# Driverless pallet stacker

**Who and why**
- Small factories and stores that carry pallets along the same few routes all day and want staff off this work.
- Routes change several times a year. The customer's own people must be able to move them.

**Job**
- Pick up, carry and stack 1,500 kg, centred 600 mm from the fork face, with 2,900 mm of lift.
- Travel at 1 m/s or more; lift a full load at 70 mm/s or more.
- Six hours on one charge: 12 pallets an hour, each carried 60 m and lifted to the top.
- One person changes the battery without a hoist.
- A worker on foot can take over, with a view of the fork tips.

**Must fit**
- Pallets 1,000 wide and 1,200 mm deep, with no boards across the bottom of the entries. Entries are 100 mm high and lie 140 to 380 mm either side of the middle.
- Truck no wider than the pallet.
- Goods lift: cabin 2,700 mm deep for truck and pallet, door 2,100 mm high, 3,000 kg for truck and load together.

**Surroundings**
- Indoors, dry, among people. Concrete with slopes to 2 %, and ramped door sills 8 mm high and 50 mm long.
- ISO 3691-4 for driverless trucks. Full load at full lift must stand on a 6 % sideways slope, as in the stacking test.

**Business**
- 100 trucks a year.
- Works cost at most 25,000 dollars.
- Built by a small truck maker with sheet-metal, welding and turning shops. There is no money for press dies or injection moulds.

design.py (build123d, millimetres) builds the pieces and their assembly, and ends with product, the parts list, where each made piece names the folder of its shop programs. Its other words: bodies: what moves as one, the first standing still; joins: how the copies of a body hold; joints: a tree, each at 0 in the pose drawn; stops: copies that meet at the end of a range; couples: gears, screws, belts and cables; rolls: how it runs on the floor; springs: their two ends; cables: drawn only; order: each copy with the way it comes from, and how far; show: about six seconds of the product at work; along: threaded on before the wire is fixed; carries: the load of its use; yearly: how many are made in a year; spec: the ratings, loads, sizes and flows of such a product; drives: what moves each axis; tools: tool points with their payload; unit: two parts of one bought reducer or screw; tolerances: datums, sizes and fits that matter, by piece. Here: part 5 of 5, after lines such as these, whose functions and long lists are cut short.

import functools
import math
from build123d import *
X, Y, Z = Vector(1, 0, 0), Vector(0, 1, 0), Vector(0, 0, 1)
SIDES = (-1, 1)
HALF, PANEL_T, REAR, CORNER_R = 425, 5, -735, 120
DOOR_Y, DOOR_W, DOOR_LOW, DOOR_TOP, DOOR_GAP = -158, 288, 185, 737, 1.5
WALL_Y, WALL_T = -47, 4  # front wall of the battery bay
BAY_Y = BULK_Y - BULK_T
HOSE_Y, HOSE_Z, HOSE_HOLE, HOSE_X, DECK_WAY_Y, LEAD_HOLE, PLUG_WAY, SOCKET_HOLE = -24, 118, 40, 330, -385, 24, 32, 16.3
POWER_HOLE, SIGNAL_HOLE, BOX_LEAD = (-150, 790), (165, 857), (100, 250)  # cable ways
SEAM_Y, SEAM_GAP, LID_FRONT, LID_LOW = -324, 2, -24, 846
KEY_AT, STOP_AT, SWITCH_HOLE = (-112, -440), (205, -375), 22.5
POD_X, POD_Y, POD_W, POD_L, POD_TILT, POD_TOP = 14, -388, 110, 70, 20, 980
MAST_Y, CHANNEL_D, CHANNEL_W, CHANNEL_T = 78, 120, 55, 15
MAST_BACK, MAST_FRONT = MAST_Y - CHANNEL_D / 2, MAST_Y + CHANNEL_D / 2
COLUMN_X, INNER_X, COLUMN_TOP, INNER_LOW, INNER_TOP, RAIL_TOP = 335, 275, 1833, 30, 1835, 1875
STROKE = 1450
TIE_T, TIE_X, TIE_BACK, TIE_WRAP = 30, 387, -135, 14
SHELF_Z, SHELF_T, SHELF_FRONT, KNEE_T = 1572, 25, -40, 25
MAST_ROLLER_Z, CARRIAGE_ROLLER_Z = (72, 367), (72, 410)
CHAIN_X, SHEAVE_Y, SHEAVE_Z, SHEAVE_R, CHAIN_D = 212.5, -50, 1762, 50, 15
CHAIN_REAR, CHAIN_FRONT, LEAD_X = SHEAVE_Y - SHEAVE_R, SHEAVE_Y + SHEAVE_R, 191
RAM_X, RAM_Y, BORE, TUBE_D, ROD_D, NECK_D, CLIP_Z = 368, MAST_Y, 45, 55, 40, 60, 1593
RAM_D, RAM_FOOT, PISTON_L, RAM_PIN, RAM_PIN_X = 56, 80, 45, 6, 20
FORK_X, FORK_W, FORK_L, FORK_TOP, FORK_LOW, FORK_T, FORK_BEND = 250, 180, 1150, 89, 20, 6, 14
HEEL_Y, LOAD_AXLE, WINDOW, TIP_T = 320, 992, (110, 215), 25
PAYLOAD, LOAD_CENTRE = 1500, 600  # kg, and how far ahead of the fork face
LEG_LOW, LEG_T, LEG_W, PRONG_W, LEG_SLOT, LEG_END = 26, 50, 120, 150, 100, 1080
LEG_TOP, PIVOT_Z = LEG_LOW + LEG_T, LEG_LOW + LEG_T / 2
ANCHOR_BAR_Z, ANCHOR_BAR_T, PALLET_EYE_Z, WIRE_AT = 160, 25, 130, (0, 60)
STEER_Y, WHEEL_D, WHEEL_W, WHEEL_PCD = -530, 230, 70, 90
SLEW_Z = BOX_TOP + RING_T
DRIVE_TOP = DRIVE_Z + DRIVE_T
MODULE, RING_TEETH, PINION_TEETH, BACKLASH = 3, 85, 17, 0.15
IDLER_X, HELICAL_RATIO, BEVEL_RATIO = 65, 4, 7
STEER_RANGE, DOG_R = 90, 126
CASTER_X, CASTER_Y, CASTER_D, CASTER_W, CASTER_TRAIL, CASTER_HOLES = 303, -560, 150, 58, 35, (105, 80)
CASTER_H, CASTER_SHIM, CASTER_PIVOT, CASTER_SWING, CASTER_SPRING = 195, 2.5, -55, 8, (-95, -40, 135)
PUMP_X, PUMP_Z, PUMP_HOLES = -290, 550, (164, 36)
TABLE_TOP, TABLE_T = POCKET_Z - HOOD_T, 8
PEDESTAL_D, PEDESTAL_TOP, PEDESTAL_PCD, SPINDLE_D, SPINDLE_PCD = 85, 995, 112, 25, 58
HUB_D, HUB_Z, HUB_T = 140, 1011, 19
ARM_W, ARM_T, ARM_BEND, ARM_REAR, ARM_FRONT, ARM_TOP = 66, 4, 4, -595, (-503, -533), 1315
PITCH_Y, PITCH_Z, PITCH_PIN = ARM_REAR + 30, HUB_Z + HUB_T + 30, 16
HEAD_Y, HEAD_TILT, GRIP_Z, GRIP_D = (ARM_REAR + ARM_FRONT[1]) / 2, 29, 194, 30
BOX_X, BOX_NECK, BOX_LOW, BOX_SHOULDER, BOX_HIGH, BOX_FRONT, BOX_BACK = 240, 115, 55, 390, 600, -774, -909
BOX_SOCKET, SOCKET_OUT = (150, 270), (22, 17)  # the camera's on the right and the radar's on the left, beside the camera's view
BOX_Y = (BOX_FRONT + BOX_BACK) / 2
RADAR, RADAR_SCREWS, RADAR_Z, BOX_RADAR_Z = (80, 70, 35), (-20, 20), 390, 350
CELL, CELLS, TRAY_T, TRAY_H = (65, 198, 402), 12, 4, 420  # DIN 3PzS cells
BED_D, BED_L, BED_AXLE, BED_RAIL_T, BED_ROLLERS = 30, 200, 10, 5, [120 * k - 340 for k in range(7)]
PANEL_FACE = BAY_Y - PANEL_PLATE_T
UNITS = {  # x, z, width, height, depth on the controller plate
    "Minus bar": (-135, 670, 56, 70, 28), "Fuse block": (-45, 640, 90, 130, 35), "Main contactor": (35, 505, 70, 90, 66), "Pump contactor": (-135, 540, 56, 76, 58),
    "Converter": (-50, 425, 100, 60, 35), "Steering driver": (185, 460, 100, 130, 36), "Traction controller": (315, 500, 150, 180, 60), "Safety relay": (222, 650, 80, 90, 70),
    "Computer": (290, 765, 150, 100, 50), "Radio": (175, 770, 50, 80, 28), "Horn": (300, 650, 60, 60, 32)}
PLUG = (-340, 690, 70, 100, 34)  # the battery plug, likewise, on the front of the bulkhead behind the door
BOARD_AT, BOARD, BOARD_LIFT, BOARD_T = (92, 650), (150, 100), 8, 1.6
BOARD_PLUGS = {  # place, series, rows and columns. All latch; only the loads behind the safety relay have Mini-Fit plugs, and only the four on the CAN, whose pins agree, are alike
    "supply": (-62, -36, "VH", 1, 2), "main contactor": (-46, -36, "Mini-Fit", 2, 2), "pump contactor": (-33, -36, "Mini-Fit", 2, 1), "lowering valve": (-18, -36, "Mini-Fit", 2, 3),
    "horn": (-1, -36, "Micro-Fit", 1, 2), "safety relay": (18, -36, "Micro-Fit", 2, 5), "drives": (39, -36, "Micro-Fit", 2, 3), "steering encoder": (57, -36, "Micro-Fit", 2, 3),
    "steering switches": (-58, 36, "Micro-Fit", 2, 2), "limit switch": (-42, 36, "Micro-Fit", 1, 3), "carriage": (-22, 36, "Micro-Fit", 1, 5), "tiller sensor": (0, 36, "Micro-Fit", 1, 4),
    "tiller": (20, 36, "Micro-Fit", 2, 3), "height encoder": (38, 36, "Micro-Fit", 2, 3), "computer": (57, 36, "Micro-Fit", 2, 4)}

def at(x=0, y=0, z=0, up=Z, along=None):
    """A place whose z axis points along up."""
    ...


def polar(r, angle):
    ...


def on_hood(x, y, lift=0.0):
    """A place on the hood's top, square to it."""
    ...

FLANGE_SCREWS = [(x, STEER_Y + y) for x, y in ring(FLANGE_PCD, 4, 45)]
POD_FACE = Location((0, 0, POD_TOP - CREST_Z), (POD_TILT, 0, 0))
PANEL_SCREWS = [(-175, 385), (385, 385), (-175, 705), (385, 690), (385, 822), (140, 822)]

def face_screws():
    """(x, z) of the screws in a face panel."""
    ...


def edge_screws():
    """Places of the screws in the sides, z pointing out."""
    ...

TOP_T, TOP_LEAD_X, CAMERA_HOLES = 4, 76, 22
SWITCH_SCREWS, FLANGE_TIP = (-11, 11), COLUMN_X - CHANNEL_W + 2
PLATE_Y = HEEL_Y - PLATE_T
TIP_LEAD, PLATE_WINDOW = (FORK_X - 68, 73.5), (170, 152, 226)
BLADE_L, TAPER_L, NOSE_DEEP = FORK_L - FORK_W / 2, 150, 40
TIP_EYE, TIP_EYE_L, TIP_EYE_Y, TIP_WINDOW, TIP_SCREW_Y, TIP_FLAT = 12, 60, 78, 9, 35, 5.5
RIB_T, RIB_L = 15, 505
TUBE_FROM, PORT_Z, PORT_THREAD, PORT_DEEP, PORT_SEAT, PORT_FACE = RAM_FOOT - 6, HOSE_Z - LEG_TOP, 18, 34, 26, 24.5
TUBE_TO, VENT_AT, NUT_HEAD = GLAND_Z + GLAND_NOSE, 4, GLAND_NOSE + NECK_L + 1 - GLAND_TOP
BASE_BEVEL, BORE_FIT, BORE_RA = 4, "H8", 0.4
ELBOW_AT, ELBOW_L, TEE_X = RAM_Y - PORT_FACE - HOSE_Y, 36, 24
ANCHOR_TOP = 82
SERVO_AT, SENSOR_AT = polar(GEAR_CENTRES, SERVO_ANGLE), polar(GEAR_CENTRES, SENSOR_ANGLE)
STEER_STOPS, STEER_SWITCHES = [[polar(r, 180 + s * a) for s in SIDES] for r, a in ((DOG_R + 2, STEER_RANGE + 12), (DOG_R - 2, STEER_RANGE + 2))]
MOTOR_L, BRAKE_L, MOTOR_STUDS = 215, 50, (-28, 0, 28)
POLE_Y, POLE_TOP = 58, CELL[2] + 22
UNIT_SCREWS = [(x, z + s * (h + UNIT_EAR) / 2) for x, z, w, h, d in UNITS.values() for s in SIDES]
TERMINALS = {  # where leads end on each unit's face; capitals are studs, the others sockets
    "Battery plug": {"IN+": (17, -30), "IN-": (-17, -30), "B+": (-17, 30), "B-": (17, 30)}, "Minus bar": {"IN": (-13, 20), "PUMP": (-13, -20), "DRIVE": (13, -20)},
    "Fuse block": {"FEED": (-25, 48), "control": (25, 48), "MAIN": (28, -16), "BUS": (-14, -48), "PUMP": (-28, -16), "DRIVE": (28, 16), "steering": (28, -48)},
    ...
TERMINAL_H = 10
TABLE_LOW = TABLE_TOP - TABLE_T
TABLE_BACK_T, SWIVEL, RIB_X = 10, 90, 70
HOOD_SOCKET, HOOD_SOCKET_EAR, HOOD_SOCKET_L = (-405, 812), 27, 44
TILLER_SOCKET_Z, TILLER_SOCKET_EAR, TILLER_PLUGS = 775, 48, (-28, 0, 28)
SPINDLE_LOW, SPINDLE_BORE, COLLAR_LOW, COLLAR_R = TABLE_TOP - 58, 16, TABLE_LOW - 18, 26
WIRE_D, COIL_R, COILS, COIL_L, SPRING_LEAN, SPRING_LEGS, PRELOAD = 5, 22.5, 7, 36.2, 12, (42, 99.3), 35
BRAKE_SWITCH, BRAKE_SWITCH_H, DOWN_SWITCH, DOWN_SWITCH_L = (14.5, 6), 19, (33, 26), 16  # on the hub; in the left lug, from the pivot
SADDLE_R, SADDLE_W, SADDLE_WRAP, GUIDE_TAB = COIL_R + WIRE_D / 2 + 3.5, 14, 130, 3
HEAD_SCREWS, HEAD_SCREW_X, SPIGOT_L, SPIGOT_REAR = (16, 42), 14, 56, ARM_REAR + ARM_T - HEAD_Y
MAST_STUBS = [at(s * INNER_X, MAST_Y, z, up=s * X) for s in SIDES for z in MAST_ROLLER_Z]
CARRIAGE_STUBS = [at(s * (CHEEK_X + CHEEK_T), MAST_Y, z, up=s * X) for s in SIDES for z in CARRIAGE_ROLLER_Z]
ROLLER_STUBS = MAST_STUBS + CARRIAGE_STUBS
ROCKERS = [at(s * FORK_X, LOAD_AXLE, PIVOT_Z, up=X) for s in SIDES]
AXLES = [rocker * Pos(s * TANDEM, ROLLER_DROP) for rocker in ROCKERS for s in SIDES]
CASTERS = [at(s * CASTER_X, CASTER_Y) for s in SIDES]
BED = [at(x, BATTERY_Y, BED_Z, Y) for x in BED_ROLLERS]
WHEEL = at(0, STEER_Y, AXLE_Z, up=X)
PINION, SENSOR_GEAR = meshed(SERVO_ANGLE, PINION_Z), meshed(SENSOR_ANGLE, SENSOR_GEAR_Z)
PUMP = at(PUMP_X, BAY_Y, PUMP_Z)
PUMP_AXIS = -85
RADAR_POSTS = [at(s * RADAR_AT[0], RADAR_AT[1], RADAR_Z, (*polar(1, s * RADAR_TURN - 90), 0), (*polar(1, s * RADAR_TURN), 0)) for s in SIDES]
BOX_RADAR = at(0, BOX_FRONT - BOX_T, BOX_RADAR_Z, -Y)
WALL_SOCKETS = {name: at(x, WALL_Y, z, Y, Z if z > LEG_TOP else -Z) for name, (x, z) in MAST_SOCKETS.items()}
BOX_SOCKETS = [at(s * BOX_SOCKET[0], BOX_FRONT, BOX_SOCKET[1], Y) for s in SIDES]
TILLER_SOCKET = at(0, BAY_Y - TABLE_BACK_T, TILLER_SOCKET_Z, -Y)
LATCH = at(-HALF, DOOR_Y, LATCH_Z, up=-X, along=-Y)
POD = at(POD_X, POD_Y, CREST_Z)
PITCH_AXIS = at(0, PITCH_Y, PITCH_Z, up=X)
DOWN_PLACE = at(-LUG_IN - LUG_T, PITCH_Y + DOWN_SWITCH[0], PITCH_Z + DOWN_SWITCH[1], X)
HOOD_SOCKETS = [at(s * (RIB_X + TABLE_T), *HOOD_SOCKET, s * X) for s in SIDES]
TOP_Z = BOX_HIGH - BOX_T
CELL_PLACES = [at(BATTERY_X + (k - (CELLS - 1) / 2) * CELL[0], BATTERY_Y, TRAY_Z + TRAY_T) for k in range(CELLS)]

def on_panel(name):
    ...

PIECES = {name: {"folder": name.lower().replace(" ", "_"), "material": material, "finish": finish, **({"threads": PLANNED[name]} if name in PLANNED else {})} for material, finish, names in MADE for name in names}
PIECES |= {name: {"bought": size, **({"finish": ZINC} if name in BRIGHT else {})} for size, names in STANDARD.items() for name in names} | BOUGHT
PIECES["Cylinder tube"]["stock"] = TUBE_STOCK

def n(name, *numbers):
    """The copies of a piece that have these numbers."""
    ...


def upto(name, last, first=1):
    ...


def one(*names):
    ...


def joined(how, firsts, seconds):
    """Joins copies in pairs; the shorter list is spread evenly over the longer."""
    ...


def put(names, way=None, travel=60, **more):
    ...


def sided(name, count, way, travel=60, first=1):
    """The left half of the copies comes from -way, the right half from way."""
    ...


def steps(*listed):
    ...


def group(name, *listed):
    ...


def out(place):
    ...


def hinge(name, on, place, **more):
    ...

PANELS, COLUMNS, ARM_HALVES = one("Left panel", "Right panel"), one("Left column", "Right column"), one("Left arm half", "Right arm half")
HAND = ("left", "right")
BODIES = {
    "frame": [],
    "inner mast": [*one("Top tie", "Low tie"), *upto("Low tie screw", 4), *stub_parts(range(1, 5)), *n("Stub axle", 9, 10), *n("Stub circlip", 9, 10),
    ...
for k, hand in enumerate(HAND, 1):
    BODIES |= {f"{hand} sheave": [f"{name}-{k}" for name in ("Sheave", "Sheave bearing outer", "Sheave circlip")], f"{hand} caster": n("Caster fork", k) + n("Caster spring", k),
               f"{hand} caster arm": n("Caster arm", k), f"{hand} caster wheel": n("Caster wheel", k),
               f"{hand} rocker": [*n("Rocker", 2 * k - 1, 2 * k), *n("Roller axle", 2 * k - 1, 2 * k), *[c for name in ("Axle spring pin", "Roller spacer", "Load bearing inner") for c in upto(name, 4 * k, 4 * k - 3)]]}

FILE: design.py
JOINTS = [
    {"name": "mast", "type": "slide", "on": "frame", "moves": "inner mast", "at": [0, MAST_Y, MAST_ROLLER_Z[0]], "axis": [0, 0, 1], "range": [0, STROKE]},
    {"name": "carriage", "type": "slide", "on": "inner mast", "moves": "carriage", "at": [0, MAST_Y, MAST_ROLLER_Z[0]], "axis": [0, 0, 1], "range": [0, STROKE]},
    hinge("steering", "frame", at(0, STEER_Y, SLEW_Z), range=[-STEER_RANGE, STEER_RANGE]), hinge("traction", "steering", WHEEL),
    hinge("gearbox idler", "steering", at(IDLER_X, STEER_Y, 220)), hinge("traction rotor", "frame", at(0, STEER_Y, DRIVE_TOP)), hinge("pinion", "frame", PINION), hinge("encoder gear", "frame", SENSOR_GEAR),
    hinge("tiller swivel", "frame", at(0, STEER_Y, PEDESTAL_TOP), range=[-SWIVEL, SWIVEL], holds_by=one("Friction washer", "Wave spring")),
    hinge("tiller pitch", "tiller swivel", PITCH_AXIS, range=[0, 90], holds_by="hand"),
    hinge("latch", "frame", LATCH, range=[0, 90], holds_by=one("Latch housing", "Latch handle")),
    *[hinge(f"mast roller {k}", "inner mast" if k < 5 else "carriage", place) for k, place in enumerate(ROLLER_STUBS, 1)], *[hinge(f"battery roller {k}", "frame", place) for k, place in enumerate(BED, 1)],
    # The rockers are free on their pins and have no stop; their range is what a sill of 8 asks of them
    *[j for k, hand in enumerate(HAND) for j in (
        hinge(f"{hand} sheave", "inner mast", at(SIDES[k] * CHAIN_X, SHEAVE_Y, SHEAVE_Z, X)), hinge(f"{hand} caster", "frame", CASTERS[k] * Pos(0, 0, 170)),
        hinge(f"{hand} caster arm", f"{hand} caster", CASTERS[k] * at(0, CASTER_PIVOT, CASTER_D / 2, X), range=[0, CASTER_SWING], holds_by="load"),
        hinge(f"{hand} caster wheel", f"{hand} caster arm", CASTERS[k] * at(0, CASTER_TRAIL, CASTER_D / 2, X)), hinge(f"{hand} rocker", "frame", ROCKERS[k], range=[-4, 4], holds_by="load"))],
    *[hinge(f"load roller {k + 1}", f"{HAND[k // 2]} rocker", axle) for k, axle in enumerate(AXLES)]]

JOINS = [  # MAG welds: full penetration at the bevelled fork heels, ribs first and the fork's root sealed from below; bevel seams with a throat of 10 behind the gussets and under the columns' front flanges; butt seams in skirt and arm, fillets elsewhere; no bead is drawn
    *[j for name in ("Bulkhead", "Front wall", "Deck") for j in joined("weld", one(name), PANELS)],
    *joined("weld", one("Battery floor"), one("Bulkhead", "Front wall", "Right panel")), *joined("weld", one("Deck", "Left panel"), one("Bulkhead", "Right panel")),
    *joined("weld", upto("Battery guide", 2), one("Bulkhead", "Front wall")), *joined("weld", upto("Skirt pad", 2), PANELS), *joined("weld", upto("Drive rail", 2), one("Deck")), *joined("weld", upto("Drive rail", 2), one("Bulkhead")),
    *joined("weld", upto("Mast block", 4), PANELS), *joined("weld", upto("Mast block", 4), one("Front wall")), *joined("weld", upto("Lid bracket", 2), one("Bulkhead")),
    *joined("weld", upto("Roller rail", 2), one("Battery floor")), *joined("weld", upto("Radar post", 2), one("Deck")), *joined("weld", upto("Step lug", 2), PANELS), *joined("weld", one("Door stop", "Door tongue"), one("Bulkhead", "Door")),
    *joined("weld", upto("Leg", 2), one("Leg tie")), *[j for name in ("Leg", "Gusset") for j in joined("weld", upto(name, 2), COLUMNS)], *joined("weld", upto("Gusset", 2), upto("Leg", 2)),
    *[j for firsts in (upto("Column collar", 2), upto("Knee", 2), one("Anchor shelf")) for j in joined("weld", firsts, COLUMNS)], *joined("weld", upto("Knee", 2), one("Crossmember")),
    *joined("press", upto("Head pad", 4), COLUMNS), *joined("press", upto("Cylinder pin", 2), upto("Leg", 2)),
    *joined("weld", upto("Ear", 4), COLUMNS), *joined("weld", n("Ear", 1, 3), upto("Leg", 2)), *joined("weld", upto("Guard lug", 8), COLUMNS), *joined("weld", one("Crossmember"), COLUMNS + one("Anchor shelf")),
    *joined("weld", upto("Inner rail", 2), one("Top tie")), *joined("weld", upto("Hanger", 2), one("Top tie")),
    *joined("weld", upto("Hanger", 2), upto("Inner rail", 2)),
    *joined("weld", upto("Stub axle", 8), upto("Inner rail", 2) + upto("Cheek", 2)), *joined("weld", n("Stub axle", 9, 10), upto("Hanger", 2)),
    *joined("weld", one("Hoop") + upto("Cheek", 2) + upto("Fork", 2) + upto("Fork rib", 4), one("Carriage plate")), *joined("weld", upto("Cheek", 2), one("Anchor bar")),
    *joined("weld", upto("Fork tip", 2), upto("Fork", 2)), *joined("weld", upto("Fork rib", 4), upto("Fork", 2)),
    *joined("weld", upto("Cylinder base", 2), upto("Cylinder tube", 2)), *joined("weld", upto("Cylinder neck", 2), upto("Cylinder tube", 2)),
    *joined("weld", upto("Tray side", 2), one("Tray")), *joined("weld", one("Table back", "Hood ledge") + upto("Table rib", 2), one("Tiller table")), *joined("weld", upto("Table rib", 2), one("Table back")),
    *joined("weld", upto("Tiller lug", 2), one("Tiller hub")), [*ARM_HALVES, "weld"], *joined("weld", one("Platform skin", "Platform deck") + upto("Platform plug", 2), one("Platform frame")),
    *joined("weld", one("Arm sole"), ARM_HALVES), *joined("glue", one("Tiller buffer"), one("Arm sole")),
    *joined("glue", one("Platform mat", "Display"), one("Platform deck", "Display pod")), *joined("glue", upto("Hood foam", 2) + upto("Hood pad", 2), one("Hood ledge")),
    *joined("glue", upto("Door pad", 2), one("Door stop")), *joined("glue", upto("Stay pad", 2), upto("Box stay", 2)),
    *joined("press", upto("Thrust pad", 8), upto("Stub axle", 8)), *joined("press", upto("Mast roller inner", 8) + upto("Sheave bearing inner", 2), upto("Stub axle", 10)),
    *joined("press", upto("Sheave bearing outer", 2), upto("Sheave", 2)), *joined("press", upto("Load bearing outer", 8), upto("Load roller", 4)),
    *joined("press", upto("Axle spring pin", 8), n("Rocker", 1, 2, 1, 2, 3, 4, 3, 4)), *joined("press", upto("Pivot spring pin", 2), upto("Leg", 2)),
    *joined("press", upto("Spindle bearing outer", 2), one("Pedestal")),
    *joined("press", upto("Tiller bush", 2), upto("Tiller lug", 2)), *joined("press", one("Tiller stop", "Pinion key"), one("Spindle", "Servo shaft")),
    *joined("press", upto("Trim insert", 4), one("Trim flange")),  # knurled, and pressed in hot
    *joined("press", upto("Sill nut", 4), upto("Box sill", 2)), *joined("press", upto("Lid nut", 2), upto("Lid bracket", 2)), ["Box bush-1", "Box top-1", "press"],
    *joined("press", upto("Box dowel", 2), one("Box bracket")), *joined("press", upto("Ledge nut", 2), one("Hood ledge")),
    *joined("press", one("Lead bush", "Signal bush"), one("Tiller table", "Bulkhead")), *joined("press", upto("Hose bush", 5), one(*["Bulkhead"] * 3, "Deck", "Deck")), *joined("press", upto("Skirt bush", 2), PANELS),
    *joined("rests", upto("Cell", CELLS), one("Tray")),
    *[j for k in (1, 2) for j in joined("rests", upto("Battery roller axle", len(BED)), n("Roller rail", k))]]


def rollers_on(numbers, ways):
    """Steps that put mast rollers, circlips, shims and pads on their stub axles."""
    return [put([f"{name}-{k}" for name in names], way) for k, way in zip(numbers, ways) for names in (("Mast roller inner", "Mast roller"), ("Stub circlip",), ("Pad shim",), ("Thrust pad",))]


def tandem(k):
    """A pair of load rollers in their rocker."""
    axles = (2 * k - 1, 2 * k)
    rollers = [group(f"load roller {a}", put(f"Load roller-{a}"), *[put([f"Load bearing inner-{b}", f"Load bearing outer-{b}"], s * X) for b, s in zip((2 * a - 1, 2 * a), SIDES)],
                     put(f"Roller axle-{a}", X, 120), sided("Roller spacer", 2, X, first=2 * a - 1)) for a in axles]
    return [*rollers, group(f"tandem {k}", put(f"Rocker-{2 * k - 1}"), *[put(f"@load roller {a}", X) for a in axles], put(f"Rocker-{2 * k}", X), put(upto("Axle spring pin", 4 * k, 4 * k - 3), Z))]


def cylinder(k):
    return [group(f"barrel {k}", put(f"Cylinder tube-{k}"), put(f"Cylinder base-{k}", -Z), put(f"Cylinder neck-{k}", Z)),
            group(f"ram {k}", put(f"Piston-{k}"), put(f"Piston seal-{k}", -Z), put(f"Guide ring-{k}", Z), put(f"Piston rod-{k}", Z), put(f"Rod end-{k}", Z)),
            group(f"gland {k}", put(f"Cylinder gland-{k}"), put(f"Gland O-ring-{k}", Z), put(f"Rod seal-{k}", Z)), group(f"nut {k}", put(f"Cylinder nut-{k}"), put(f"Wiper-{k}", Z)),
            group(f"cylinder {k}", put(f"@barrel {k}"), put(f"@ram {k}", Z, 1600), put(f"@gland {k}", Z, 250), put(f"@nut {k}", Z, 200), put(f"Breather-{k}", Y))]


def anchors(first):
    """Two chain anchors with their nuts."""
    return [*[group(f"anchor {k}", put(f"Chain anchor-{k}"), put(f"Anchor check nut-{k}", -Z, 100)) for k in (first, first + 1)],
            *[put(f"@anchor {k}", Z, 100) for k in (first, first + 1)], put(n("Anchor nut", first, first + 1), -Z, 65), put(n("Anchor lock nut", first, first + 1), -Z, 50)]


FACE_SCREWS = len(face_screws())
ORDER = steps(
    *[group(f"lid bracket {k}", put(f"Lid bracket-{k}"), put(f"Lid nut-{k}", -Z)) for k in (1, 2)],
    group("body", put("Bulkhead-1"), put("Deck-1", -Y), put(upto("Drive rail", 2) + upto("Radar post", 2), Z), put("@lid bracket 1", Y), put("@lid bracket 2", Y), put("Door stop-1", Y), put("Battery floor-1", Y), put(upto("Roller rail", 2), Z),
          put("Right panel-1", X, 900), put("Left panel-1", -X, 900), put("Front wall-1", Y, 100), put("Battery guide-1", Y), put("Battery guide-2", -Y), put(upto("Mast block", 4), Y), put(upto("Step lug", 2), -Y), put(upto("Skirt pad", 2), -Z, 100)),
    group("rear frame", put("@body"), put(n("Caster shim", 2, 4), -Z, 200), put(n("Caster shim", 1, 3), -Z, 200),
          *[put([f"Caster {part}-{k}" for part in ("plate", "fork", "arm", "spring", "wheel")], -Z, 200) for k in (1, 2)], put(upto("Caster screw", 8), -Z, 220), put("Hose tee-1", Y), put("Tee nut-1", -Y),
          [put([f"Battery roller-{k}", f"Battery roller axle-{k}"], Z) for k in range(1, len(BED_ROLLERS) + 1)], put(upto("Door pad", 2), -X),
          put(one("Carriage socket", "Limit socket", "Encoder socket"), Y), put("Socket nut-3", -Y), [put(c, path=[[0, -60, 0], [0, 0, 300]]) for c in n("Socket nut", 2, 1)],
          put(one("Signal bush") + upto("Skirt bush", 2), -Y), *[put(c, -Y) for c in upto("Hose bush", 3)], put(n("Hose bush", 4, 5), Z, 800),
          put("Battery plug-1", Y), put(upto("Plug screw", 2), Y)),
    group("outer mast", put("Leg tie-1"), sided("Leg", 2, X), put(COLUMNS, Z), put(upto("Gusset", 2), Y), put(upto("Ear", 4), -Y), put("Crossmember-1", -Y),
          put("Anchor shelf-1", -Z), put(upto("Knee", 2), Z), sided("Column collar", 2, X), put(upto("Guard lug", 8), -Y)),
    group("inner frame", put("Top tie-1"), put(upto("Hanger", 2), -Z), sided("Stub axle", 2, -X, first=9), put(upto("Inner rail", 2), -Z), sided("Stub axle", 4, X)),
    *[group(f"fork {k}", put(f"Fork-{k}"), put(f"Fork tip-{k}", Y)) for k in (1, 2)],
    group("carriage frame", put("Carriage plate-1"), put("Hoop-1", Z), put(upto("Cheek", 2), -Y), put("Anchor bar-1", -Y, 100), sided("Stub axle", 4, X, first=5),
          put(upto("Fork rib", 4), Y), put("@fork 1", Z, 80), put("@fork 2", Z, 80)),
    group("fork carriage", put("@carriage frame"), rollers_on(range(5, 9), [out(p) for p in CARRIAGE_STUBS]), anchors(3), put("Pallet sensor-1", -Y), put(upto("Pallet sensor screw", 2), -Y),
          put(upto("Tip sensor", 2), -Y, 100), put(upto("Tip sensor screw", 2), -Z)),
    *[group(f"sheave {k}", put(f"Sheave-{k}"), put([f"Sheave bearing inner-{k}", f"Sheave bearing outer-{k}"], s * X), put(f"Sheave circlip-{k}", s * X)) for k, s in enumerate(SIDES, 1)],
    group("lift", put("@inner frame"), rollers_on(range(1, 5), [out(p) for p in MAST_STUBS]), put("@sheave 1", X), put("@sheave 2", -X), sided("Stub circlip", 2, -X, first=9), put("@fork carriage", -Z, 500),
          put("Low tie-1", -Y), put(upto("Low tie screw", 4), -Y)),
    *tandem(1), *tandem(2), *cylinder(1), *cylinder(2),
    group("mast", put("@outer mast"), sided("Head pad", 4, -X, 20), put("@tandem 1", Z, 100), put("@tandem 2", Z, 100), sided("Rocker pin", 2, X, 160), put(upto("Pivot spring pin", 2), Z),
          put("Height encoder-1", Z), put(upto("Height encoder screw", 2), Z),
          anchors(1), put("Limit switch-1", Y), put(upto("Switch screw", 2), Y), *[put(f"@cylinder {k}", s * X, 100) for k, s in enumerate(SIDES, 1)], put(upto("Cylinder pin", 2), -Z, 70),
          put(upto("Cylinder screw", 2), -Z, 70), put(upto("Burst valve", 2), -Y, 90), sided("Tube clip", 2, X, 80), sided("Clip screw", 4, X), put("@lift", Z, 1900), put(upto("Rod screw", 2), Z)),
    group("wheel unit", put(one("Gearbox", "Gearbox input", "Gearbox idler", "Wheel shaft")), put(one("Wheel centre", "Drive tyre"), -X, 200), put(upto("Wheel screw", 6), -X), put("Ring gear-1", Z, 100),
          put(one("Slewing inner ring", "Slewing outer ring"), Z, 100), put(upto("Ring screw", 6), Z), put("Steering dog-1", -X)),
    group("steering motor", put(one("Steering servo", "Servo shaft")), put("Pinion key-1", Plane(PINION).x_dir), put("Pinion-1", -Z), put("Pinion washer-1", -Z), put("Pinion screw-1", -Z)),
    group("drive plate", put("Drive plate-1"), put(upto("Steering stop", 2), Z), put(upto("Steering switch", 2), Z), put(one("Steering encoder", "Encoder shaft"), Z, 100), put(upto("Steering encoder screw", 3), Z),
          put("Encoder gear-1", -Z), put("Gear ring-1", Plane(SENSOR_GEAR).x_dir, 20), put("Gear set screw-1", Plane(SENSOR_GEAR).x_dir)),
    group("drive", put("@wheel unit"), put("@drive plate", Z, 100), put(upto("Slewing screw", 6), Z), put("@steering motor", Z, 120), put(upto("Servo screw", 4), Z, 280),
          put(one("Traction motor", "Traction rotor", "Brake", "Brake disc", "Motor encoder"), Z, 300), put(upto("Motor screw", 4), Z)),
    group("controls", put("Controller plate-1"), put(one(*UNITS), -Y), put(upto("Unit screw", len(UNIT_SCREWS)), -Y), put(upto("Board spacer", 6), -Y), put("IO board-1", -Y), put(upto("Board screw", 6), -Y),
          put("Board cover-1", -Y), put(upto("Cover screw", 2), -Y)),
    group("ledge", put("Hood ledge-1"), put(upto("Ledge nut", 2), -Z)),
    group("table", put("Tiller table-1"), put("Table back-1", -Z), put(upto("Table rib", 2), -Z), put("@ledge", Z)),
    group("spindle", put("Spindle-1"), put("Tiller stop-1", Z)),
    group("tiller post", put("@table"), put(upto("Hood foam", 2) + upto("Hood pad", 2) + one("Lead bush"), Z), sided("Hood socket", 2, X), sided("Socket screw", 4, X), put("Tiller socket-1", -Y), put(upto("Tiller socket screw", 2), -Y),
          put("Pedestal-1", Z), put(upto("Pedestal screw", 4), Z), put(one("Spindle bearing inner", "Spindle bearing outer"), Z, 120), put("Bearing sleeve-1", Z, 100),
          put(n("Spindle bearing inner", 2) + n("Spindle bearing outer", 2), Z), put("@spindle", Z, 180), *[put(c, -Z) for c in ("Friction washer-1", "Wave spring-1", "Friction washer-2", "Spindle collar-1")],
          put("Collar screw-1", -Y), put(one("Tiller sensor", "Tiller sensor hub"), -Z), put(upto("Tiller sensor screw", 2), -Z), put("Sensor hub screw-1", -Y)),
    group("tray", put("Tray-1"), sided("Tray side", 2, Y)),
    group("battery", put("@tray"), [put(cell, Z, 430) for cell in upto("Cell", CELLS)]),
    group("door leaf", put("Door-1"), put("Door tongue-1", X)),
    group("trim flange", put("Trim flange-1"), *[put(f"Trim insert-{k}", -out(on_hood(*p))) for k, p in enumerate(FLANGE_SCREWS, 1)]),
    group("display pod", put("Display pod-1"), put("Display-1", out(POD_FACE))),
    group("hood", put("Hood-1"), put("@trim flange", Z), *[put(f"Trim screw-{k}", -out(on_hood(*p))) for k, p in enumerate(FLANGE_SCREWS, 1)],
          *[step for k, (name, p) in enumerate((("Key switch", KEY_AT), ("Stop button", STOP_AT)), 1) for step in (put(f"{name}-1", out(on_hood(*p))), put(f"Switch nut-{k}", -out(on_hood(*p))))]),
    group("hub", put("Tiller hub-1"), put(upto("Tiller lug", 2), Z)),

    group("return spring", put("Tiller spring-1"), put("Spring arbor-1", X)),
    group("arm", put("Left arm half-1"), put("Right arm half-1", X), put("Arm sole-1", -Z)),
    group("tiller", put("@arm"), put("Tiller buffer-1", -Z), put(one("Tiller head", "Belly button") + upto("Throttle wing", 2), Z, 90), put(upto("Head screw", 4), -Y)),
    group("platform", put("Platform frame-1"), put(upto("Platform plug", 2), -Z, 90), put("Platform skin-1", -Y), put("Platform deck-1", Y), put("Platform mat-1", Y)),
    *[group(f"stay {k}", put(f"Box stay-{k}"), put(f"Stay pad-{k}", -s * X)) for k, s in enumerate(SIDES, 1)],
    group("camera", put("Box top-1"), put("Box bush-1", Z), put(one("Camera", "Ring light"), -Z), put(upto("Camera screw", 2), Z)),
    group("box front", put("Box front-1"), put(one("Radar socket", "Box socket"), Y), put(upto("Gland nut", 2), -Y), put("Safety radar-3", -Y), put(upto("Box radar screw", 2), Y)),
    *[group(f"sill {k}", put(f"Box sill-{k}"), put(n("Sill nut", 2 * k - 1, 2 * k), Z)) for k in (1, 2)],
    group("box", put("Box face-1"), put(n("Box post", 1, 3) + n("Box rafter", 1, 3) + one("Box head"), Y), put("@sill 1", Y), put(upto("Face screw", FACE_SCREWS), -Y), sided("Box side", 2, X), sided("Box trim", 2, X),
          put(n("Box post", 2, 4) + n("Box rafter", 2, 4), Y), *[put(f"Side screw-{k}", out(p)) for k, p in enumerate(edge_screws(), 1)], put("@box front", Y), put("@sill 2", -Z), put("Box head-2", Z),
          put(upto("Front screw", FACE_SCREWS), Y), put("@camera", Z, 120), put(upto("Top screw", 4), Z), put(upto("Box foot", 2), -Z), put(upto("Sill screw", 4), -Z)),
    group("left bracket", put("Box bracket-1"), put(upto("Box dowel", 2), Z)),
    put("@rear frame"), put("@mast", Y, 100), put(upto("Mast screw", 8), Y),
    put("@drive", Z, 900), put(upto("Drive plate screw", 6), Z), put(one("Valve block", "Pump motor", "Oil tank"), Z, 600), put(upto("Pump screw", 4), -Y),
    put("@controls", Z, 600), put(upto("Controller plate screw", len(PANEL_SCREWS)), -Y),
    [step for k, p in enumerate(RADAR_POSTS, 1) for step in (put(f"Safety radar-{k}", Z, 600), put(n("Radar screw", 2 * k - 1, 2 * k), path=[list(out(p) * -20), [0, 0, 600]]))],
    put("@tiller post", Z, 200), put(upto("Table screw", 4), -Y),
    put("Guard-1", path=[[0, -8, 0], [800, 0, 0]]), put(upto("Guard sleeve", 8), -Y), put(upto("Guard washer", 8), -Y), put(upto("Guard screw", 8), -Y),
    put("@hub", Z), put(upto("Hub screw", 2), Z), sided("Tiller bush", 2, X), put("Brake switch-1", Z), put("Brake switch screw-1", Z), put("@return spring", Z), put("Lead guide-1", Z, 80), put("Guide screw-1", Z),
    put("Down switch-1", X, 20), put("@tiller", Z, 200), put("Tiller pin-1", -X, 80), put("Pivot washer-1", X), put("Pivot screw-1", X),
    # What is opened for service goes on last, past mast, guard and tiller.
    put("@hood", -Y, 450), put(upto("Hood washer", 2), Z), put(upto("Hood screw", 2), Z), put(upto("Crown washer", 2), Z), put(upto("Crown screw", 2), Z),
    put("@display pod", path=[[0, 0, 59], [0, 60, 0], [0, 0, 40]]), put(upto("Pod screw", 2), Z),
    put("@battery", -X, 900), put("Battery keeper-1", Z), put(upto("Keeper screw", 2), Z), put("Battery clamp screw-1", -X),
    put("@door leaf", turn={"at": [-HALF, DOOR_Y, DOOR_LOW], "axis": [0, -1, 0], "angle": 11.5}, path=[[polar(42, 101.5)[0], 0, polar(42, 101.5)[1]], [-80, 0, 0]]),
    put(one("Latch housing", "Latch handle"), -X), *[put(c, X, 30) for c in one("Latch nut", "Latch cam", "Cam washer", "Cam screw")],
    put(upto("Lid pad", 2), Z), put("Battery lid-1", turn={"at": [0, LID_FRONT, LID_LOW + 20], "axis": [-1, 0, 0], "angle": 14}, path=[[0, -55, 32], [0, 0, 200], [900, 0, 0]]),
    put(n("Lid pad", 3, 4), Z), put(upto("Lid screw", 2), Z),
    put("@platform", -Y), sided("Hinge washer", 2, X), sided("Platform hinge screw", 2, X, 80), sided("Hinge nut washer", 2, -X), sided("Hinge nut", 2, -X), sided("Platform stowing screw", 2, X),
    put("@stay 1", -X), put("@stay 2", X), sided("Stay screw", 4, X),
    put("@left bracket", -Y), put("Box bracket-2", -Y), put(upto("Bracket screw", 4), -Y), put("@box", path=[[0, 0, 8], [0, -200, 0]]), put(upto("Foot screw", 4), Z))


# ---- Cables
# A lead with several cores is one cable. Plugs, and the ties that hold the leads to walls, column, lead guide, chain anchors and fork, aren't drawn

RED, ORANGE, SHEATH, RUBBER = "red plastic", "orange plastic", "#2a2b2e plastic", "black rubber"


def lead(d, finish, *route):
    """A cable along these corners, each rounded to four diameters where there is room. A name among them says which body carries the rest."""
    body, corners = "frame", []
    for p in route:
        if isinstance(p, str):
            body = p
        else:
            corners.append((body, Vector(p)))
    legs = [b - a for (_, a), (_, b) in zip(corners, corners[1:])]
    ways = [leg.normalized() for leg in legs]
    reach = [0, *[4 * d * math.tan(math.radians(a.get_angle(b)) / 2) for a, b in zip(ways, ways[1:])], 0]
    room = [min(1, (leg.length - 1) / max(a + b, 1)) for leg, a, b in zip(legs, reach, reach[1:])]
    through = [(*corners[0], ways[0])]
    for k, (body, p) in enumerate(corners[1:-1], 1):
        r = reach[k] * min(room[k - 1:k + 1])
        through += [(body, p - ways[k - 1] * r, ways[k - 1]), (body, p + ways[k] * r, ways[k])] if r > 0.5 else [(body, p, ways[k])]
    through.append((*corners[-1], ways[-1]))
    return {"d": d, "finish": finish, "through": [[body, list(p), list(way)] for body, p, way in through]}


def terminal(name, label=None):
    """A terminal of a unit, or a plug of the board."""
    if label is None:
        return Vector(BOARD_AT[0] + BOARD_PLUGS[name][0], PANEL_FACE - BOARD_LIFT - BOARD_T, BOARD_AT[1] + BOARD_PLUGS[name][1])
    return (on_panel(name) * Pos(*TERMINALS[name][label], UNITS.get(name, PLUG)[4] + TERMINAL_H)).position


def into(lane, *name):
    """The end of a route: from the plane y = lane straight into a terminal."""
    p = terminal(*name)
    return [Vector(p.X, lane, p.Z), p]


def patch(d, finish, lane, first, second, *via):
    """A lead from one terminal on the controller plate to another."""
    return lead(d, finish, *into(lane, *first)[::-1], *[(x, lane, z) for x, z in via], *into(lane, *second))


def over_sheave(x):
    return [["inner mast", [x, SHEAVE_Y + polar(SHEAVE_R, a)[0], SHEAVE_Z + polar(SHEAVE_R, a)[1]], [0, *polar(1, a - 90)]] for a in range(180, -1, -30)]


def outlet(socket):
    """Where the lead leaves the plug of a panel socket."""
    return (socket * Pos(0, *SOCKET_OUT)).position


def inlet(socket, run=45):
    """The start of a route from behind a panel socket."""
    return [(socket * Pos(0, 0, -z)).position for z in (10, run)]


def up_the_mast(name, x):
    """From a socket in the front wall along the wall, up the right column's rear flange, and out behind the low tie's way."""
    p, wall, flange = outlet(WALL_SOCKETS[name]), WALL_Y + 5, MAST_BACK - 4
    return [p, p + X * 15, (p.X + 45, wall, p.Z), (x, wall, p.Z), (x, flange, p.Z + 60), (x, flange, SHELF_Z - 125), (x, -26, SHELF_Z - 75)]


def through_bulkhead(d, name, shift):
    """From a socket in the front wall, over the battery, to the board."""
    x, z, lane = SIGNAL_HOLE[0] + shift, SIGNAL_HOLE[1], -380 - shift
    return lead(d, SHEATH, *inlet(WALL_SOCKETS[name], 60), (x, -255, z), (x, -350, z), (x - 29, lane, z - 30), (x - 29, lane, 735), *into(lane, name))


def chain(x):
    pin = ANCHOR_TOP - 10
    return {"d": CHAIN_D, "finish": "blackened steel",
            "through": [["frame", [x, CHAIN_REAR, SHELF_Z + pin], [0, 0, 1]], *over_sheave(x), ["carriage", [x, CHAIN_FRONT, ANCHOR_BAR_Z + pin], [0, 0, -1]]]}


def carriage_lead():
    d, top = 5.5, SHELF_Z + SHELF_T + 18
    past = (FLANGE_TIP - 44, SHELF_FRONT + 7)
    fixed = lead(d, SHEATH, *up_the_mast("carriage", FLANGE_TIP + 4), (*past, SHELF_Z - 30), (*past, top), (LEAD_X, -62, top), (LEAD_X, CHAIN_REAR, top), (LEAD_X, CHAIN_REAR, top + 50))
    moving = lead(d, SHEATH, "carriage", (LEAD_X, CHAIN_FRONT, ANCHOR_BAR_Z + 40), (LEAD_X, CHAIN_FRONT, PALLET_EYE_Z), (LEAD_X - 40, 200, PALLET_EYE_Z), (70, PLATE_Y - 11, PALLET_EYE_Z), (28, PLATE_Y - 11, PALLET_EYE_Z))
    return {**fixed, "through": fixed["through"] + over_sheave(LEAD_X) + moving["through"]}


def tip_lead(s):
    x, z, beside, tail, level = *TIP_LEAD, FORK_X - 81.8, HEEL_Y + BLADE_L + TIP_EYE_Y - TIP_EYE_L, FORK_TOP - TIP_T / 2
    corners = [(12, PLATE_Y - 14, PALLET_EYE_Z - 15), (12, PLATE_Y - 14, 92), (x - 45, PLATE_Y - 14, 92), (x, PLATE_Y - 14, z), (x, HEEL_Y + RIB_L - 90, z), (beside, HEEL_Y + RIB_L, 63), (beside, LEG_END + 20, 63),
               (FORK_X, tail - 120, level), (FORK_X, tail, level)]
    return lead(4, SHEATH, "carriage", *[(s * x, y, z) for x, y, z in corners])


def down_the_spindle(x, y, plug):
    """The end of a tiller lead: down the spindle's bore, with room to twist, to its plug."""
    p = (TILLER_SOCKET * Pos(TILLER_PLUGS[plug], 0, HOOD_SOCKET_L)).position
    return [(x, STEER_Y + y, SPINDLE_LOW + 20), "frame", (x, STEER_Y + y, p.Z), (p.X, p.Y - 70, p.Z), p]


def head_lead():
    """Its three spiral turns in the arm give the 50 that it takes to lie round the saddle with the arm down."""
    d, r, top, pitch = 6, 18, ARM_TOP - SPIGOT_L - 50, 20
    turns = [["tiller pitch", [polar(r, a)[0], HEAD_Y + polar(r, a)[1], top - pitch * (a + 90) / 360], [*polar(1, a + 90), -pitch / (2 * math.pi * r)]] for a in range(0, 991, 90)]
    saddle = [["tiller swivel", [0, PITCH_Y + polar(SADDLE_R + d / 2, a)[0], PITCH_Z + polar(SADDLE_R + d / 2, a)[1]], [0, *polar(1, a - 90)]] for a in (35, 0)]
    post = PITCH_Y + SADDLE_R + d / 2 - STEER_Y
    rest = lead(d, SHEATH, "tiller swivel", (0, STEER_Y + post, HUB_Z), *down_the_spindle(0, post, 1))
    return {**rest, "through": [["tiller pitch", [0, HEAD_Y, ARM_TOP - SPIGOT_L - 24], [0, 0, -1]], *turns, ["tiller pitch", [12, PITCH_Y - 4, PITCH_Z + 58], [-0.2, 0.6, -0.8]], *saddle, *rest["through"]]}


def from_tiller_socket(d, plug, drop, *route):
    start = (TILLER_SOCKET * Pos(TILLER_PLUGS[plug], -12, 11)).position
    return lead(d, SHEATH, start, (start.X, start.Y, drop), *route)


def from_radar(place, rise):
    return [(place * Pos(0, RADAR[1] / 2 + y, RADAR[2] / 2)).position for y in (12, rise)]


def through_skirt(s, *route):
    """From a plug of the box, in a loop, into the body."""
    p, x, z = outlet(BOX_SOCKETS[s > 0]), s * BOX_LEAD[0], BOX_LEAD[1]
    return lead(6, SHEATH, p, p - Z * 110, (x, p.Y, p.Z - 110), (x, p.Y - 6, z), (x, REAR + 32, z), (x, REAR + 32, 440), *route)


def pole(k, s):
    return (CELL_PLACES[k] * Pos(0, s * POLE_Y, POLE_TOP - 6)).position


def battery_lead(k, finish, lane, label):
    p = pole(k, 1)
    return lead(13, finish, p, (p.X, p.Y, terminal("Battery plug", label).Z), *into(lane, "Battery plug", label))


def main_lead(s, finish, lane, label, *name):
    """From the battery plug through the bulkhead."""
    x, z = POWER_HOLE[0] + s * 9, POWER_HOLE[1]
    return lead(13, finish, *into(lane, "Battery plug", label)[::-1], (terminal("Battery plug", label).X, lane, z), (x, lane, z), (x, -432, z), *into(-432, *name))


def to_pump(finish, x, lane, *name):
    stud = (PUMP * Pos(x, PUMP_AXIS, 30 + 205 + 10)).position
    return lead(10, finish, *into(lane, *name)[::-1], (stud.X + 60, lane, stud.Z + 55), stud + Z * 55, stud)


def to_motor(label, y):
    stud, p = Vector(96, STEER_Y + y, DRIVE_TOP + 205 + 10), terminal("Traction controller", label)
    return lead(9, ORANGE, p, (p.X, stud.Y, p.Z), (190, stud.Y, stud.Z + 42), stud + Z * 42, stud)


def from_hood(place, *corner):
    return (place * Pos(*corner)).position


def hood_loop(d, s, start, *loop):
    """From a switch in the hood to its socket: 650 long, where the hood drawn right back takes 540."""
    plug = from_hood(HOOD_SOCKETS[s > 0], 0, 0, HOOD_SOCKET_L)
    return lead(d, SHEATH, start, start + X * (s * 45), *loop, plug + X * (s * 45), plug)


def from_socket(d, finish, s, pole_y, drop, *route):
    """From the underside of a hood socket, down to the height drop and on."""
    start = from_hood(HOOD_SOCKETS[s > 0], pole_y, -s * 12, 11)
    return lead(d, finish, start, (start.X, start.Y, drop), *route)


PORT, UNDER_TANK, ELBOW_X, HOSE_BOW = (-HOSE_X, BAY_Y - 167), 252, RAM_X - ELBOW_L, (140, 240)
MOTOR_TOP, SERVO_PLUG = DRIVE_TOP + MOTOR_L + BRAKE_L, (SERVO_AT[0] + 36, STEER_Y + SERVO_AT[1], DRIVE_TOP + 201)
KEY_SIDE, STOP_SIDE, DISPLAY_PLUG = from_hood(on_hood(*KEY_AT), -10, 0, -34), from_hood(on_hood(*STOP_AT), 10, 0, -34), from_hood(POD * POD_FACE, 0, 0, -20)
DOWN_FOOT, BRAKE_FOOT = (DOWN_PLACE * Pos(0, -4, DOWN_SWITCH_L - 3)).position, Vector(BRAKE_SWITCH[0], STEER_Y + BRAKE_SWITCH[1] + 6, HUB_Z + HUB_T + BRAKE_SWITCH_H)
CHAINS = [chain(s * CHAIN_X) for s in SIDES]  # LH1044 leaf chain
HOSES = [lead(14, RUBBER, (*PORT, PUMP_Z - 30), (*PORT, UNDER_TANK), (-HOSE_X, DECK_WAY_Y, UNDER_TANK), (-HOSE_X, DECK_WAY_Y, HOSE_Z), (-HOSE_X, -240, HOSE_Z), (0, -170, HOSE_Z), (0, WALL_Y - 34, HOSE_Z)),
         *[lead(14, RUBBER, *[(s * x, HOSE_Y, z) for x, z in ((TEE_X, HOSE_Z + ELBOW_L), (TEE_X, HOSE_BOW[1]), HOSE_BOW, (HOSE_BOW[0], HOSE_Z), (ELBOW_X, HOSE_Z))]) for s in SIDES]]  # one hose to the tee, and one in a bow to each cylinder

# Rails. Battery: 12 cells, 24 V, 240 Ah, through the 350 A plug behind the door to the fuse block and the minus bar; the frame carries no current.
#   Main, 24 V, 300 A fuse, 50 mm2 (230 A with all three drives at their rating, 420 A peak): the 400 A main contactor, and from it the bus of the fuse block. It cuts all three drives.
#     Pump, 160 A fuse, 35 mm2: pump contactor, pump motor (130 A).
#     Drive, 200 A fuse, 35 mm2: traction controller (80 A, 250 A peak).
#     Steering, 30 A fuse, 4 mm2: steering driver (20 A, 40 A peak).
#   Control, 24 V, 10 A fuse, 1.5 mm2: key switch; from it the traction controller's key input, which pre-charges the bus and both drivers before the main contactor closes,
#     and the converter (24 V, 6 A) for the IO board. There each branch has its own self-resetting fuse: computer 3 A, safety relay with the radars 1.5 A, horn 1 A, each sensor or CAN plug 0.5 A.
#   Coils, 24 V, 3 A fuse: through the safety relay's first contact path; without it both contactors and the lowering valve drop out. Its second path lies in the brake's lead.
# Safety relay: both contacts of the stop button open it. It closes again only at the key's reset, and with the main contactor's mirror contact closed. In automatic mode it also opens
#   - when a radar finds someone within 1 m of the box end or 0.5 m of its corners (the truck stops in 0.7 m from 1.16 m/s); each radar has two outputs, wired straight to it;
#   - when the motor's encoder shows more than 0.3 m/s forks first, the limit of ISO 3691-4 where no field guards the way, or any travel forks first with a tip sensor blocked;
#   - when the pulses from the computer or from the IO board stay away for 0.1 s.
# Tiller: its two angle switches go to the traction controller's interlock input and stop travel only: it brakes by the motor, and sets the brake at rest. Lift, lowering and steering stay live.
#   Both are closed only in the driving range, each on a core of its own, so a broken lead stops the truck. Throttle, lift and horn go by CAN to controller and IO board, past the computer.
#   The belly switch has two wired contacts: one to the controller's emergency-reverse input, and one to the safety relay, which opens if the truck still runs towards the driver 0.3 s later.
# Traction motor: U, V, W and its encoder each by a lead from the traction controller, the encoder's second channel to the safety relay, its brake through the safety relay.
# Steering servo: motor and feedback leads from the steering driver.
# IO board outputs: main contactor, pump contactor, lowering valve, horn. Its inputs: both steering switches, limit switch, tiller sensor, mirror contact, and by the carriage lead the pallet sensor and
#   both tip sensors; mirror contact and tip sensors go on to the safety relay. Its CAN: computer, traction controller and steering driver, tiller head, steering encoder, height encoder.
# Computer: camera with its light, display and radio, each by one lead with its supply; the key's second contact tells it, and the safety relay, manual or automatic. There is no fan.
# Mast, tiller, hood and box each part from the body at sockets, and every way passes the plugs of its leads or is open at one side.
CABLES = [
    *CHAINS, *HOSES, lead(1, "steel", (*WIRE_AT, LEG_TOP + 50), "carriage", (*WIRE_AT, ANCHOR_BAR_Z + ANCHOR_BAR_T / 2)),
    *[lead(13, RUBBER, pole(k, SIDES[k % 2]), pole(k + 1, SIDES[k % 2])) for k in range(CELLS - 1)], battery_lead(0, RED, -205, "IN+"), battery_lead(-1, RUBBER, -215, "IN-"),
    main_lead(1, RED, -194, "B+", "Fuse block", "FEED"), main_lead(-1, RUBBER, -218, "B-", "Minus bar", "IN"), patch(10, RUBBER, -462, ("Minus bar", "DRIVE"), ("Traction controller", "B-"), (-20, 676), (160, 676)),
    patch(13, RED, -441, ("Fuse block", "MAIN"), ("Main contactor", "IN")), patch(13, RED, -441, ("Main contactor", "OUT"), ("Fuse block", "BUS")),
    patch(10, RED, -435, ("Fuse block", "PUMP"), ("Pump contactor", "IN")), to_pump(RED, 25, -490, "Pump contactor", "OUT"), to_pump(RUBBER, -25, -505, "Minus bar", "PUMP"),
    patch(10, RED, -445, ("Fuse block", "DRIVE"), ("Traction controller", "B+"), (70, 640), (170, 600)),
    *[to_motor(label, y) for label, y in zip("UVW", MOTOR_STUDS[::-1])],
    *[lead(5, SHEATH, (40, STEER_Y + y, MOTOR_TOP + 16), (x, STEER_Y + y, MOTOR_TOP + 16), *into(-460, *name)) for x, y, name in ((240, -4, ("Traction controller", "encoder")), (170, 4, ("Safety relay", "speed")))],
    lead(5, SHEATH, (30, STEER_Y + 30, MOTOR_TOP), (30, STEER_Y + 30, MOTOR_TOP + 45), *into(STEER_Y + 30, "Safety relay", "brake out")), patch(5, SHEATH, -475, ("Safety relay", "brake in"), ("Traction controller", "brake")),
    patch(4, RED, -382, ("Fuse block", "steering"), ("Steering driver", "power"), (95, 585), (95, 415)), patch(4, RUBBER, -419, ("Traction controller", "B-"), ("Steering driver", "power")),
    patch(5, SHEATH, -427, ("Traction controller", "can out"), ("Steering driver", "can")),
    *[lead(d, SHEATH, Vector(SERVO_PLUG) + Y * dy, (UNITS["Steering driver"][0], SERVO_PLUG[1] + dy, SERVO_PLUG[2]), *into(SERVO_PLUG[1] + dy, "Steering driver", label)) for d, dy, label in ((7, -8, "motor"), (4, 10, "feedback"))],
    hood_loop(7, -1, KEY_SIDE, (-135, -600, 860), (-130, -600, 690), (-125, -480, 690), (-140, -480, HOOD_SOCKET[1])), hood_loop(6, 1, STOP_SIDE, (230, -605, 860), (200, -605, 740), (190, -520, 740), (180, -520, HOOD_SOCKET[1])),
    from_socket(3, RED, -1, 15, 735, *into(-390, "Fuse block", "control")), from_socket(3, RED, -1, 8, 745, (-100, -397, 700), (-100, -397, 480), *into(-397, "Converter", "in")),
    from_socket(3, RED, -1, 0, 765, (-20, -480, 700), (305, -485, 700), *into(-485, "Traction controller", "key")), patch(3, RUBBER, -404, ("Minus bar", "DRIVE"), ("Converter", "in"), (-70, 600), (-60, 470)),
    from_socket(3, SHEATH, -1, -7, 772, (-20, -465, 718), (200, -450, 718), *into(-450, "Computer", "mode")), from_socket(3, SHEATH, -1, -14, 779, (-30, -475, 708), *into(-445, "Safety relay", "key")),
    from_socket(6, SHEATH, 1, -12, 760, (222, -440, 760), *into(-440, "Safety relay", "in")),
    patch(5, SHEATH, -405, ("Converter", "out"), ("supply",), (-20, 540)), patch(6, SHEATH, -428, ("Safety relay", "out"), ("safety relay",)), patch(5, SHEATH, -416, ("Traction controller", "can in"), ("drives",), (240, 595), (150, 595)),
    patch(5, SHEATH, -416, ("Main contactor", "coil"), ("main contactor",), (35, 560)), patch(4, SHEATH, -412, ("Pump contactor", "coil"), ("pump contactor",), (-60, 530), (-20, 570), (58, 595)),
    patch(4, SHEATH, -422, ("Horn", "in"), ("horn",), (275, 590), (120, 590)), patch(6, SHEATH, -412, ("Computer", "board"), ("computer",)), patch(5, SHEATH, -408, ("Computer", "lan"), ("Radio", "lan")),
    patch(4, SHEATH, -432, ("Computer", "watchdog"), ("Safety relay", "watchdog")),
    lead(6, SHEATH, *from_radar(RADAR_POSTS[0], 90), (150, -680, 480), (196, -600, 639), *into(-470, "Safety relay", "left radar")),
    lead(6, SHEATH, *from_radar(RADAR_POSTS[1], 140), (270, -600, 639), *into(-470, "Safety relay", "right radar")),
    lead(6, SHEATH, *from_radar(BOX_RADAR, 50), (-BOX_SOCKET[0], BOX_FRONT - 34, BOX_RADAR_Z + 85), *inlet(BOX_SOCKETS[0], 34)[::-1]),
    through_skirt(-1, (170, -692, 470), (222, -600, 639), *into(-470, "Safety relay", "box radar")),
    lead(4, SHEATH, (PUMP_X + 25, BAY_Y - 212, PUMP_Z), (PUMP_X + 25, BAY_Y - 245, PUMP_Z), (-150, BAY_Y - 245, 660), (-40, -455, 660), *into(-395, "lowering valve")),
    lead(5, SHEATH, (SENSOR_AT[0], STEER_Y + SENSOR_AT[1], DRIVE_TOP + 64), (SENSOR_AT[0], STEER_Y + SENSOR_AT[1], 475), (-35, -372, 490), (-35, -372, 572), (110, -372, 572), *into(-372, "steering encoder")),
    *[lead(3.5, SHEATH, (x, STEER_Y + y, DRIVE_TOP + 23), (x, STEER_Y + y, z), *via, *into(-400, "steering switches"))
      for (x, y), z, via in zip(STEER_SWITCHES, (440, 690), ([(-10, -392, 500), (8, -392, 600)], []))],
    lead(5, SHEATH, DISPLAY_PLUG, from_hood(POD * POD_FACE, 0, 0, -30), (POD_X, POD_Y + 2, TABLE_TOP), (POD_X, POD_Y, 730), (130, -425, 730), *into(-425, "Computer", "display")),
    head_lead(), lead(2.5, SHEATH, "tiller swivel", BRAKE_FOOT, BRAKE_FOOT + Z * 16, (3, STEER_Y + 3.5, BRAKE_FOOT.Z + 16), *down_the_spindle(3, 3.5, 2)),
    lead(2.5, SHEATH, "tiller swivel", DOWN_FOOT, DOWN_FOOT - Z * 14, (-12, STEER_Y + 3.5, PITCH_Z - 8), (-3, STEER_Y + 3.5, PITCH_Z - 18), *down_the_spindle(-3, 3.5, 0)),
    from_tiller_socket(5, 0, 738, (0, -372, 722), *into(-385, "tiller")), from_tiller_socket(4, 1, 738, (40, -400, 716), (150, -434, 700), *into(-434, "Safety relay", "belly")),
    from_tiller_socket(5, 2, 738, (60, -400, 735), (130, -455, 728), (365, -455, 690), *into(-455, "Traction controller", "tiller")),
    lead(4, SHEATH, (-14, STEER_Y + 51, TABLE_LOW - 37), (-14, STEER_Y + 85, TABLE_LOW - 37), (-14, STEER_Y + 85, 745), *into(-405, "tiller sensor")),
    lead(6, SHEATH, (0, BOX_Y, TOP_Z + 12), (0, BOX_Y, TOP_Z + 38), (TOP_LEAD_X, BOX_Y, TOP_Z + 38), (TOP_LEAD_X, BOX_Y, TOP_Z - 40), (BOX_SOCKET[0], BOX_FRONT - 34, BOX_SHOULDER + 60), *inlet(BOX_SOCKETS[1], 34)[::-1]),
    through_skirt(1, (300, -600, 700), *into(-450, "Computer", "camera")),
    lead(4, SHEATH, *up_the_mast("limit switch", FLANGE_TIP + 11), *[(x, SHELF_FRONT + y, z) for x, y, z in ((CHAIN_X + 14, 4, SHELF_Z - 35), *[(x, y, SHELF_Z + SHELF_T / 2) for x, y in ((CHAIN_X + 14, 4), (80, 4), (50, 14), (16, 14))])]),
    through_bulkhead(4, "limit switch", -4), through_bulkhead(5.5, "carriage", 4),
    lead(4, SHEATH, (32, 56, LEG_TOP + 22), (62, 56, LEG_TOP + 22), (55, 16, LEG_TOP - 8), outlet(WALL_SOCKETS["height encoder"]) - X * 25, outlet(WALL_SOCKETS["height encoder"])),
    lead(4, SHEATH, *inlet(WALL_SOCKETS["height encoder"]), (HOSE_X, -240, HOSE_Z), (HOSE_X, DECK_WAY_Y, HOSE_Z), (HOSE_X, DECK_WAY_Y, 300), (380, -440, 400), (380, -440, 700), *into(-440, "height encoder")),
    carriage_lead(), *[tip_lead(s) for s in SIDES]]

product = {
    "name": "Driverless pallet stacker", "yearly": 100, "pieces": PIECES, "bodies": BODIES, "joins": JOINS, "joints": JOINTS,
    "stops": [{"joint": "mast", "at": 0, "between": one("Piston", "Cylinder base")}, {"joint": "mast", "at": STROKE, "between": one("Piston", "Cylinder gland")},
              {"joint": "carriage", "at": STROKE, "between": one("Cheek", "Top tie")},
              *[{"joint": f"{hand} caster arm", "at": angle, "between": n("Caster arm", k) + n("Caster fork", k)} for k, hand in enumerate(HAND, 1) for angle in (0, CASTER_SWING)],
              *[{"joint": "tiller swivel", "at": s * SWIVEL, "between": one("Tiller stop", "Pedestal")} for s in SIDES],
              {"joint": "tiller pitch", "at": 0, "between": one("Tiller buffer", "Tiller hub")}, {"joint": "tiller pitch", "at": 90, "between": one("Left arm half", "Tiller hub")}],
    "couples": [{"follows": "carriage", "drive": "mast", "ratio": 1, "cable": True},
                {"follows": "gearbox idler", "drive": "traction", "ratio": BEVEL_RATIO, "between": one("Gearbox idler", "Wheel shaft"), "unit": True},
                {"follows": "traction rotor", "drive": "gearbox idler", "ratio": -HELICAL_RATIO, "between": one("Gearbox input", "Gearbox idler"), "unit": True},
                {"follows": "pinion", "drive": "steering", "ratio": -RING_TEETH / PINION_TEETH, "between": one("Pinion", "Ring gear")},
                {"follows": "encoder gear", "drive": "steering", "ratio": -RING_TEETH / PINION_TEETH, "between": one("Encoder gear", "Ring gear")}],
    "drives": [{"joint": "traction", "by": one("Traction motor", "Traction rotor"), "rated": 135, "peak": 400, "speed": 580, "brake": True, "with": "steering"},
               {"joint": "steering", "by": one("Steering servo", "Servo shaft"), "rated": 190, "peak": 400, "speed": 60},
               {"joint": "mast", "by": one("Cylinder tube", "Piston rod"), "rated": 36000, "peak": 40000, "speed": 40, "brake": True}],  # both cylinders together; the brake is the check valve
    "tools": [{"on": fork, "at": [s * FORK_X, HEEL_Y + LOAD_CENTRE, FORK_TOP], "payload_kg": PAYLOAD / 2} for s, fork in zip(SIDES, upto("Fork", 2))],  # one pallet: each fork carries half of it
    "rolls": {"along": [0, 1, 0], "driven_by": "traction",
              "wheels": [["traction", "Drive tyre-1"], *[[f"load roller {k}", f"Load roller-{k}"] for k in range(1, 5)], *[[f"{hand} caster wheel", f"Caster wheel-{k}"] for k, hand in enumerate(HAND, 1)]]},

    "springs": [{"copy": "Tiller spring-1", "from": ["tiller swivel", [-COIL_L / 2, PITCH_Y + COIL_R, PITCH_Z - SPRING_LEGS[0]]],
                 "to": ["tiller pitch", [COIL_L / 2, PITCH_Y + polar(COIL_R, -SPRING_LEAN)[0] + polar(SPRING_LEGS[1], 90 - SPRING_LEAN)[0], PITCH_Z + polar(COIL_R, -SPRING_LEAN)[1] + polar(SPRING_LEGS[1], 90 - SPRING_LEAN)[1]]]},
                *[{"copy": f"Caster spring-{k}", "from": [f"{hand} caster", [s * CASTER_X, CASTER_Y + CASTER_SPRING[0], CASTER_SPRING[2]]],
                   "to": [f"{hand} caster arm", [s * CASTER_X, CASTER_Y + CASTER_SPRING[1], CASTER_SPRING[2]]]} for k, hand, s in zip((1, 2), HAND, SIDES)]],
    "cables": CABLES, "order": ORDER,
    "show": [{"move": {"traction": -360}, "seconds": 1.5}, {"move": {"mast": STROKE}, "seconds": 2.5}, {"move": {"mast": 100}, "seconds": 2},
             {"move": {"traction": 0}, "seconds": 1.5}, {"move": {"steering": 70, "tiller swivel": 70, "tiller pitch": 45}, "seconds": 1}, {"move": {"steering": 0, "tiller swivel": 0, "tiller pitch": 0, "mast": 0}, "seconds": 1}],
    "carries": [{"on": upto("Fork", 2), "newtons": 14700}],
    "tolerances": {"Cylinder tube": {"features": [{"at": [BORE / 2, 0, (TUBE_TO - TUBE_FROM) / 2], "size": BORE_FIT, "ra": BORE_RA}]}},
    "spec": {"grams": 1050000, "size": [2 * HALF, HEEL_Y + FORK_L - BOX_BACK + 14, INNER_TOP + TIE_T + 12], "volts": 24, "watts": 4000,
             "loads": [{"in": "Cylinder tube-1", "bar": 160}],
             "flows": [{"of": "hydraulic oil", "bar": 160, "in": [-ELBOW_X - 2, HOSE_Y, HOSE_Z], "out": [-RAM_X, RAM_Y, LEG_TOP + RAM_FOOT - 3], "bore": 5}]}}
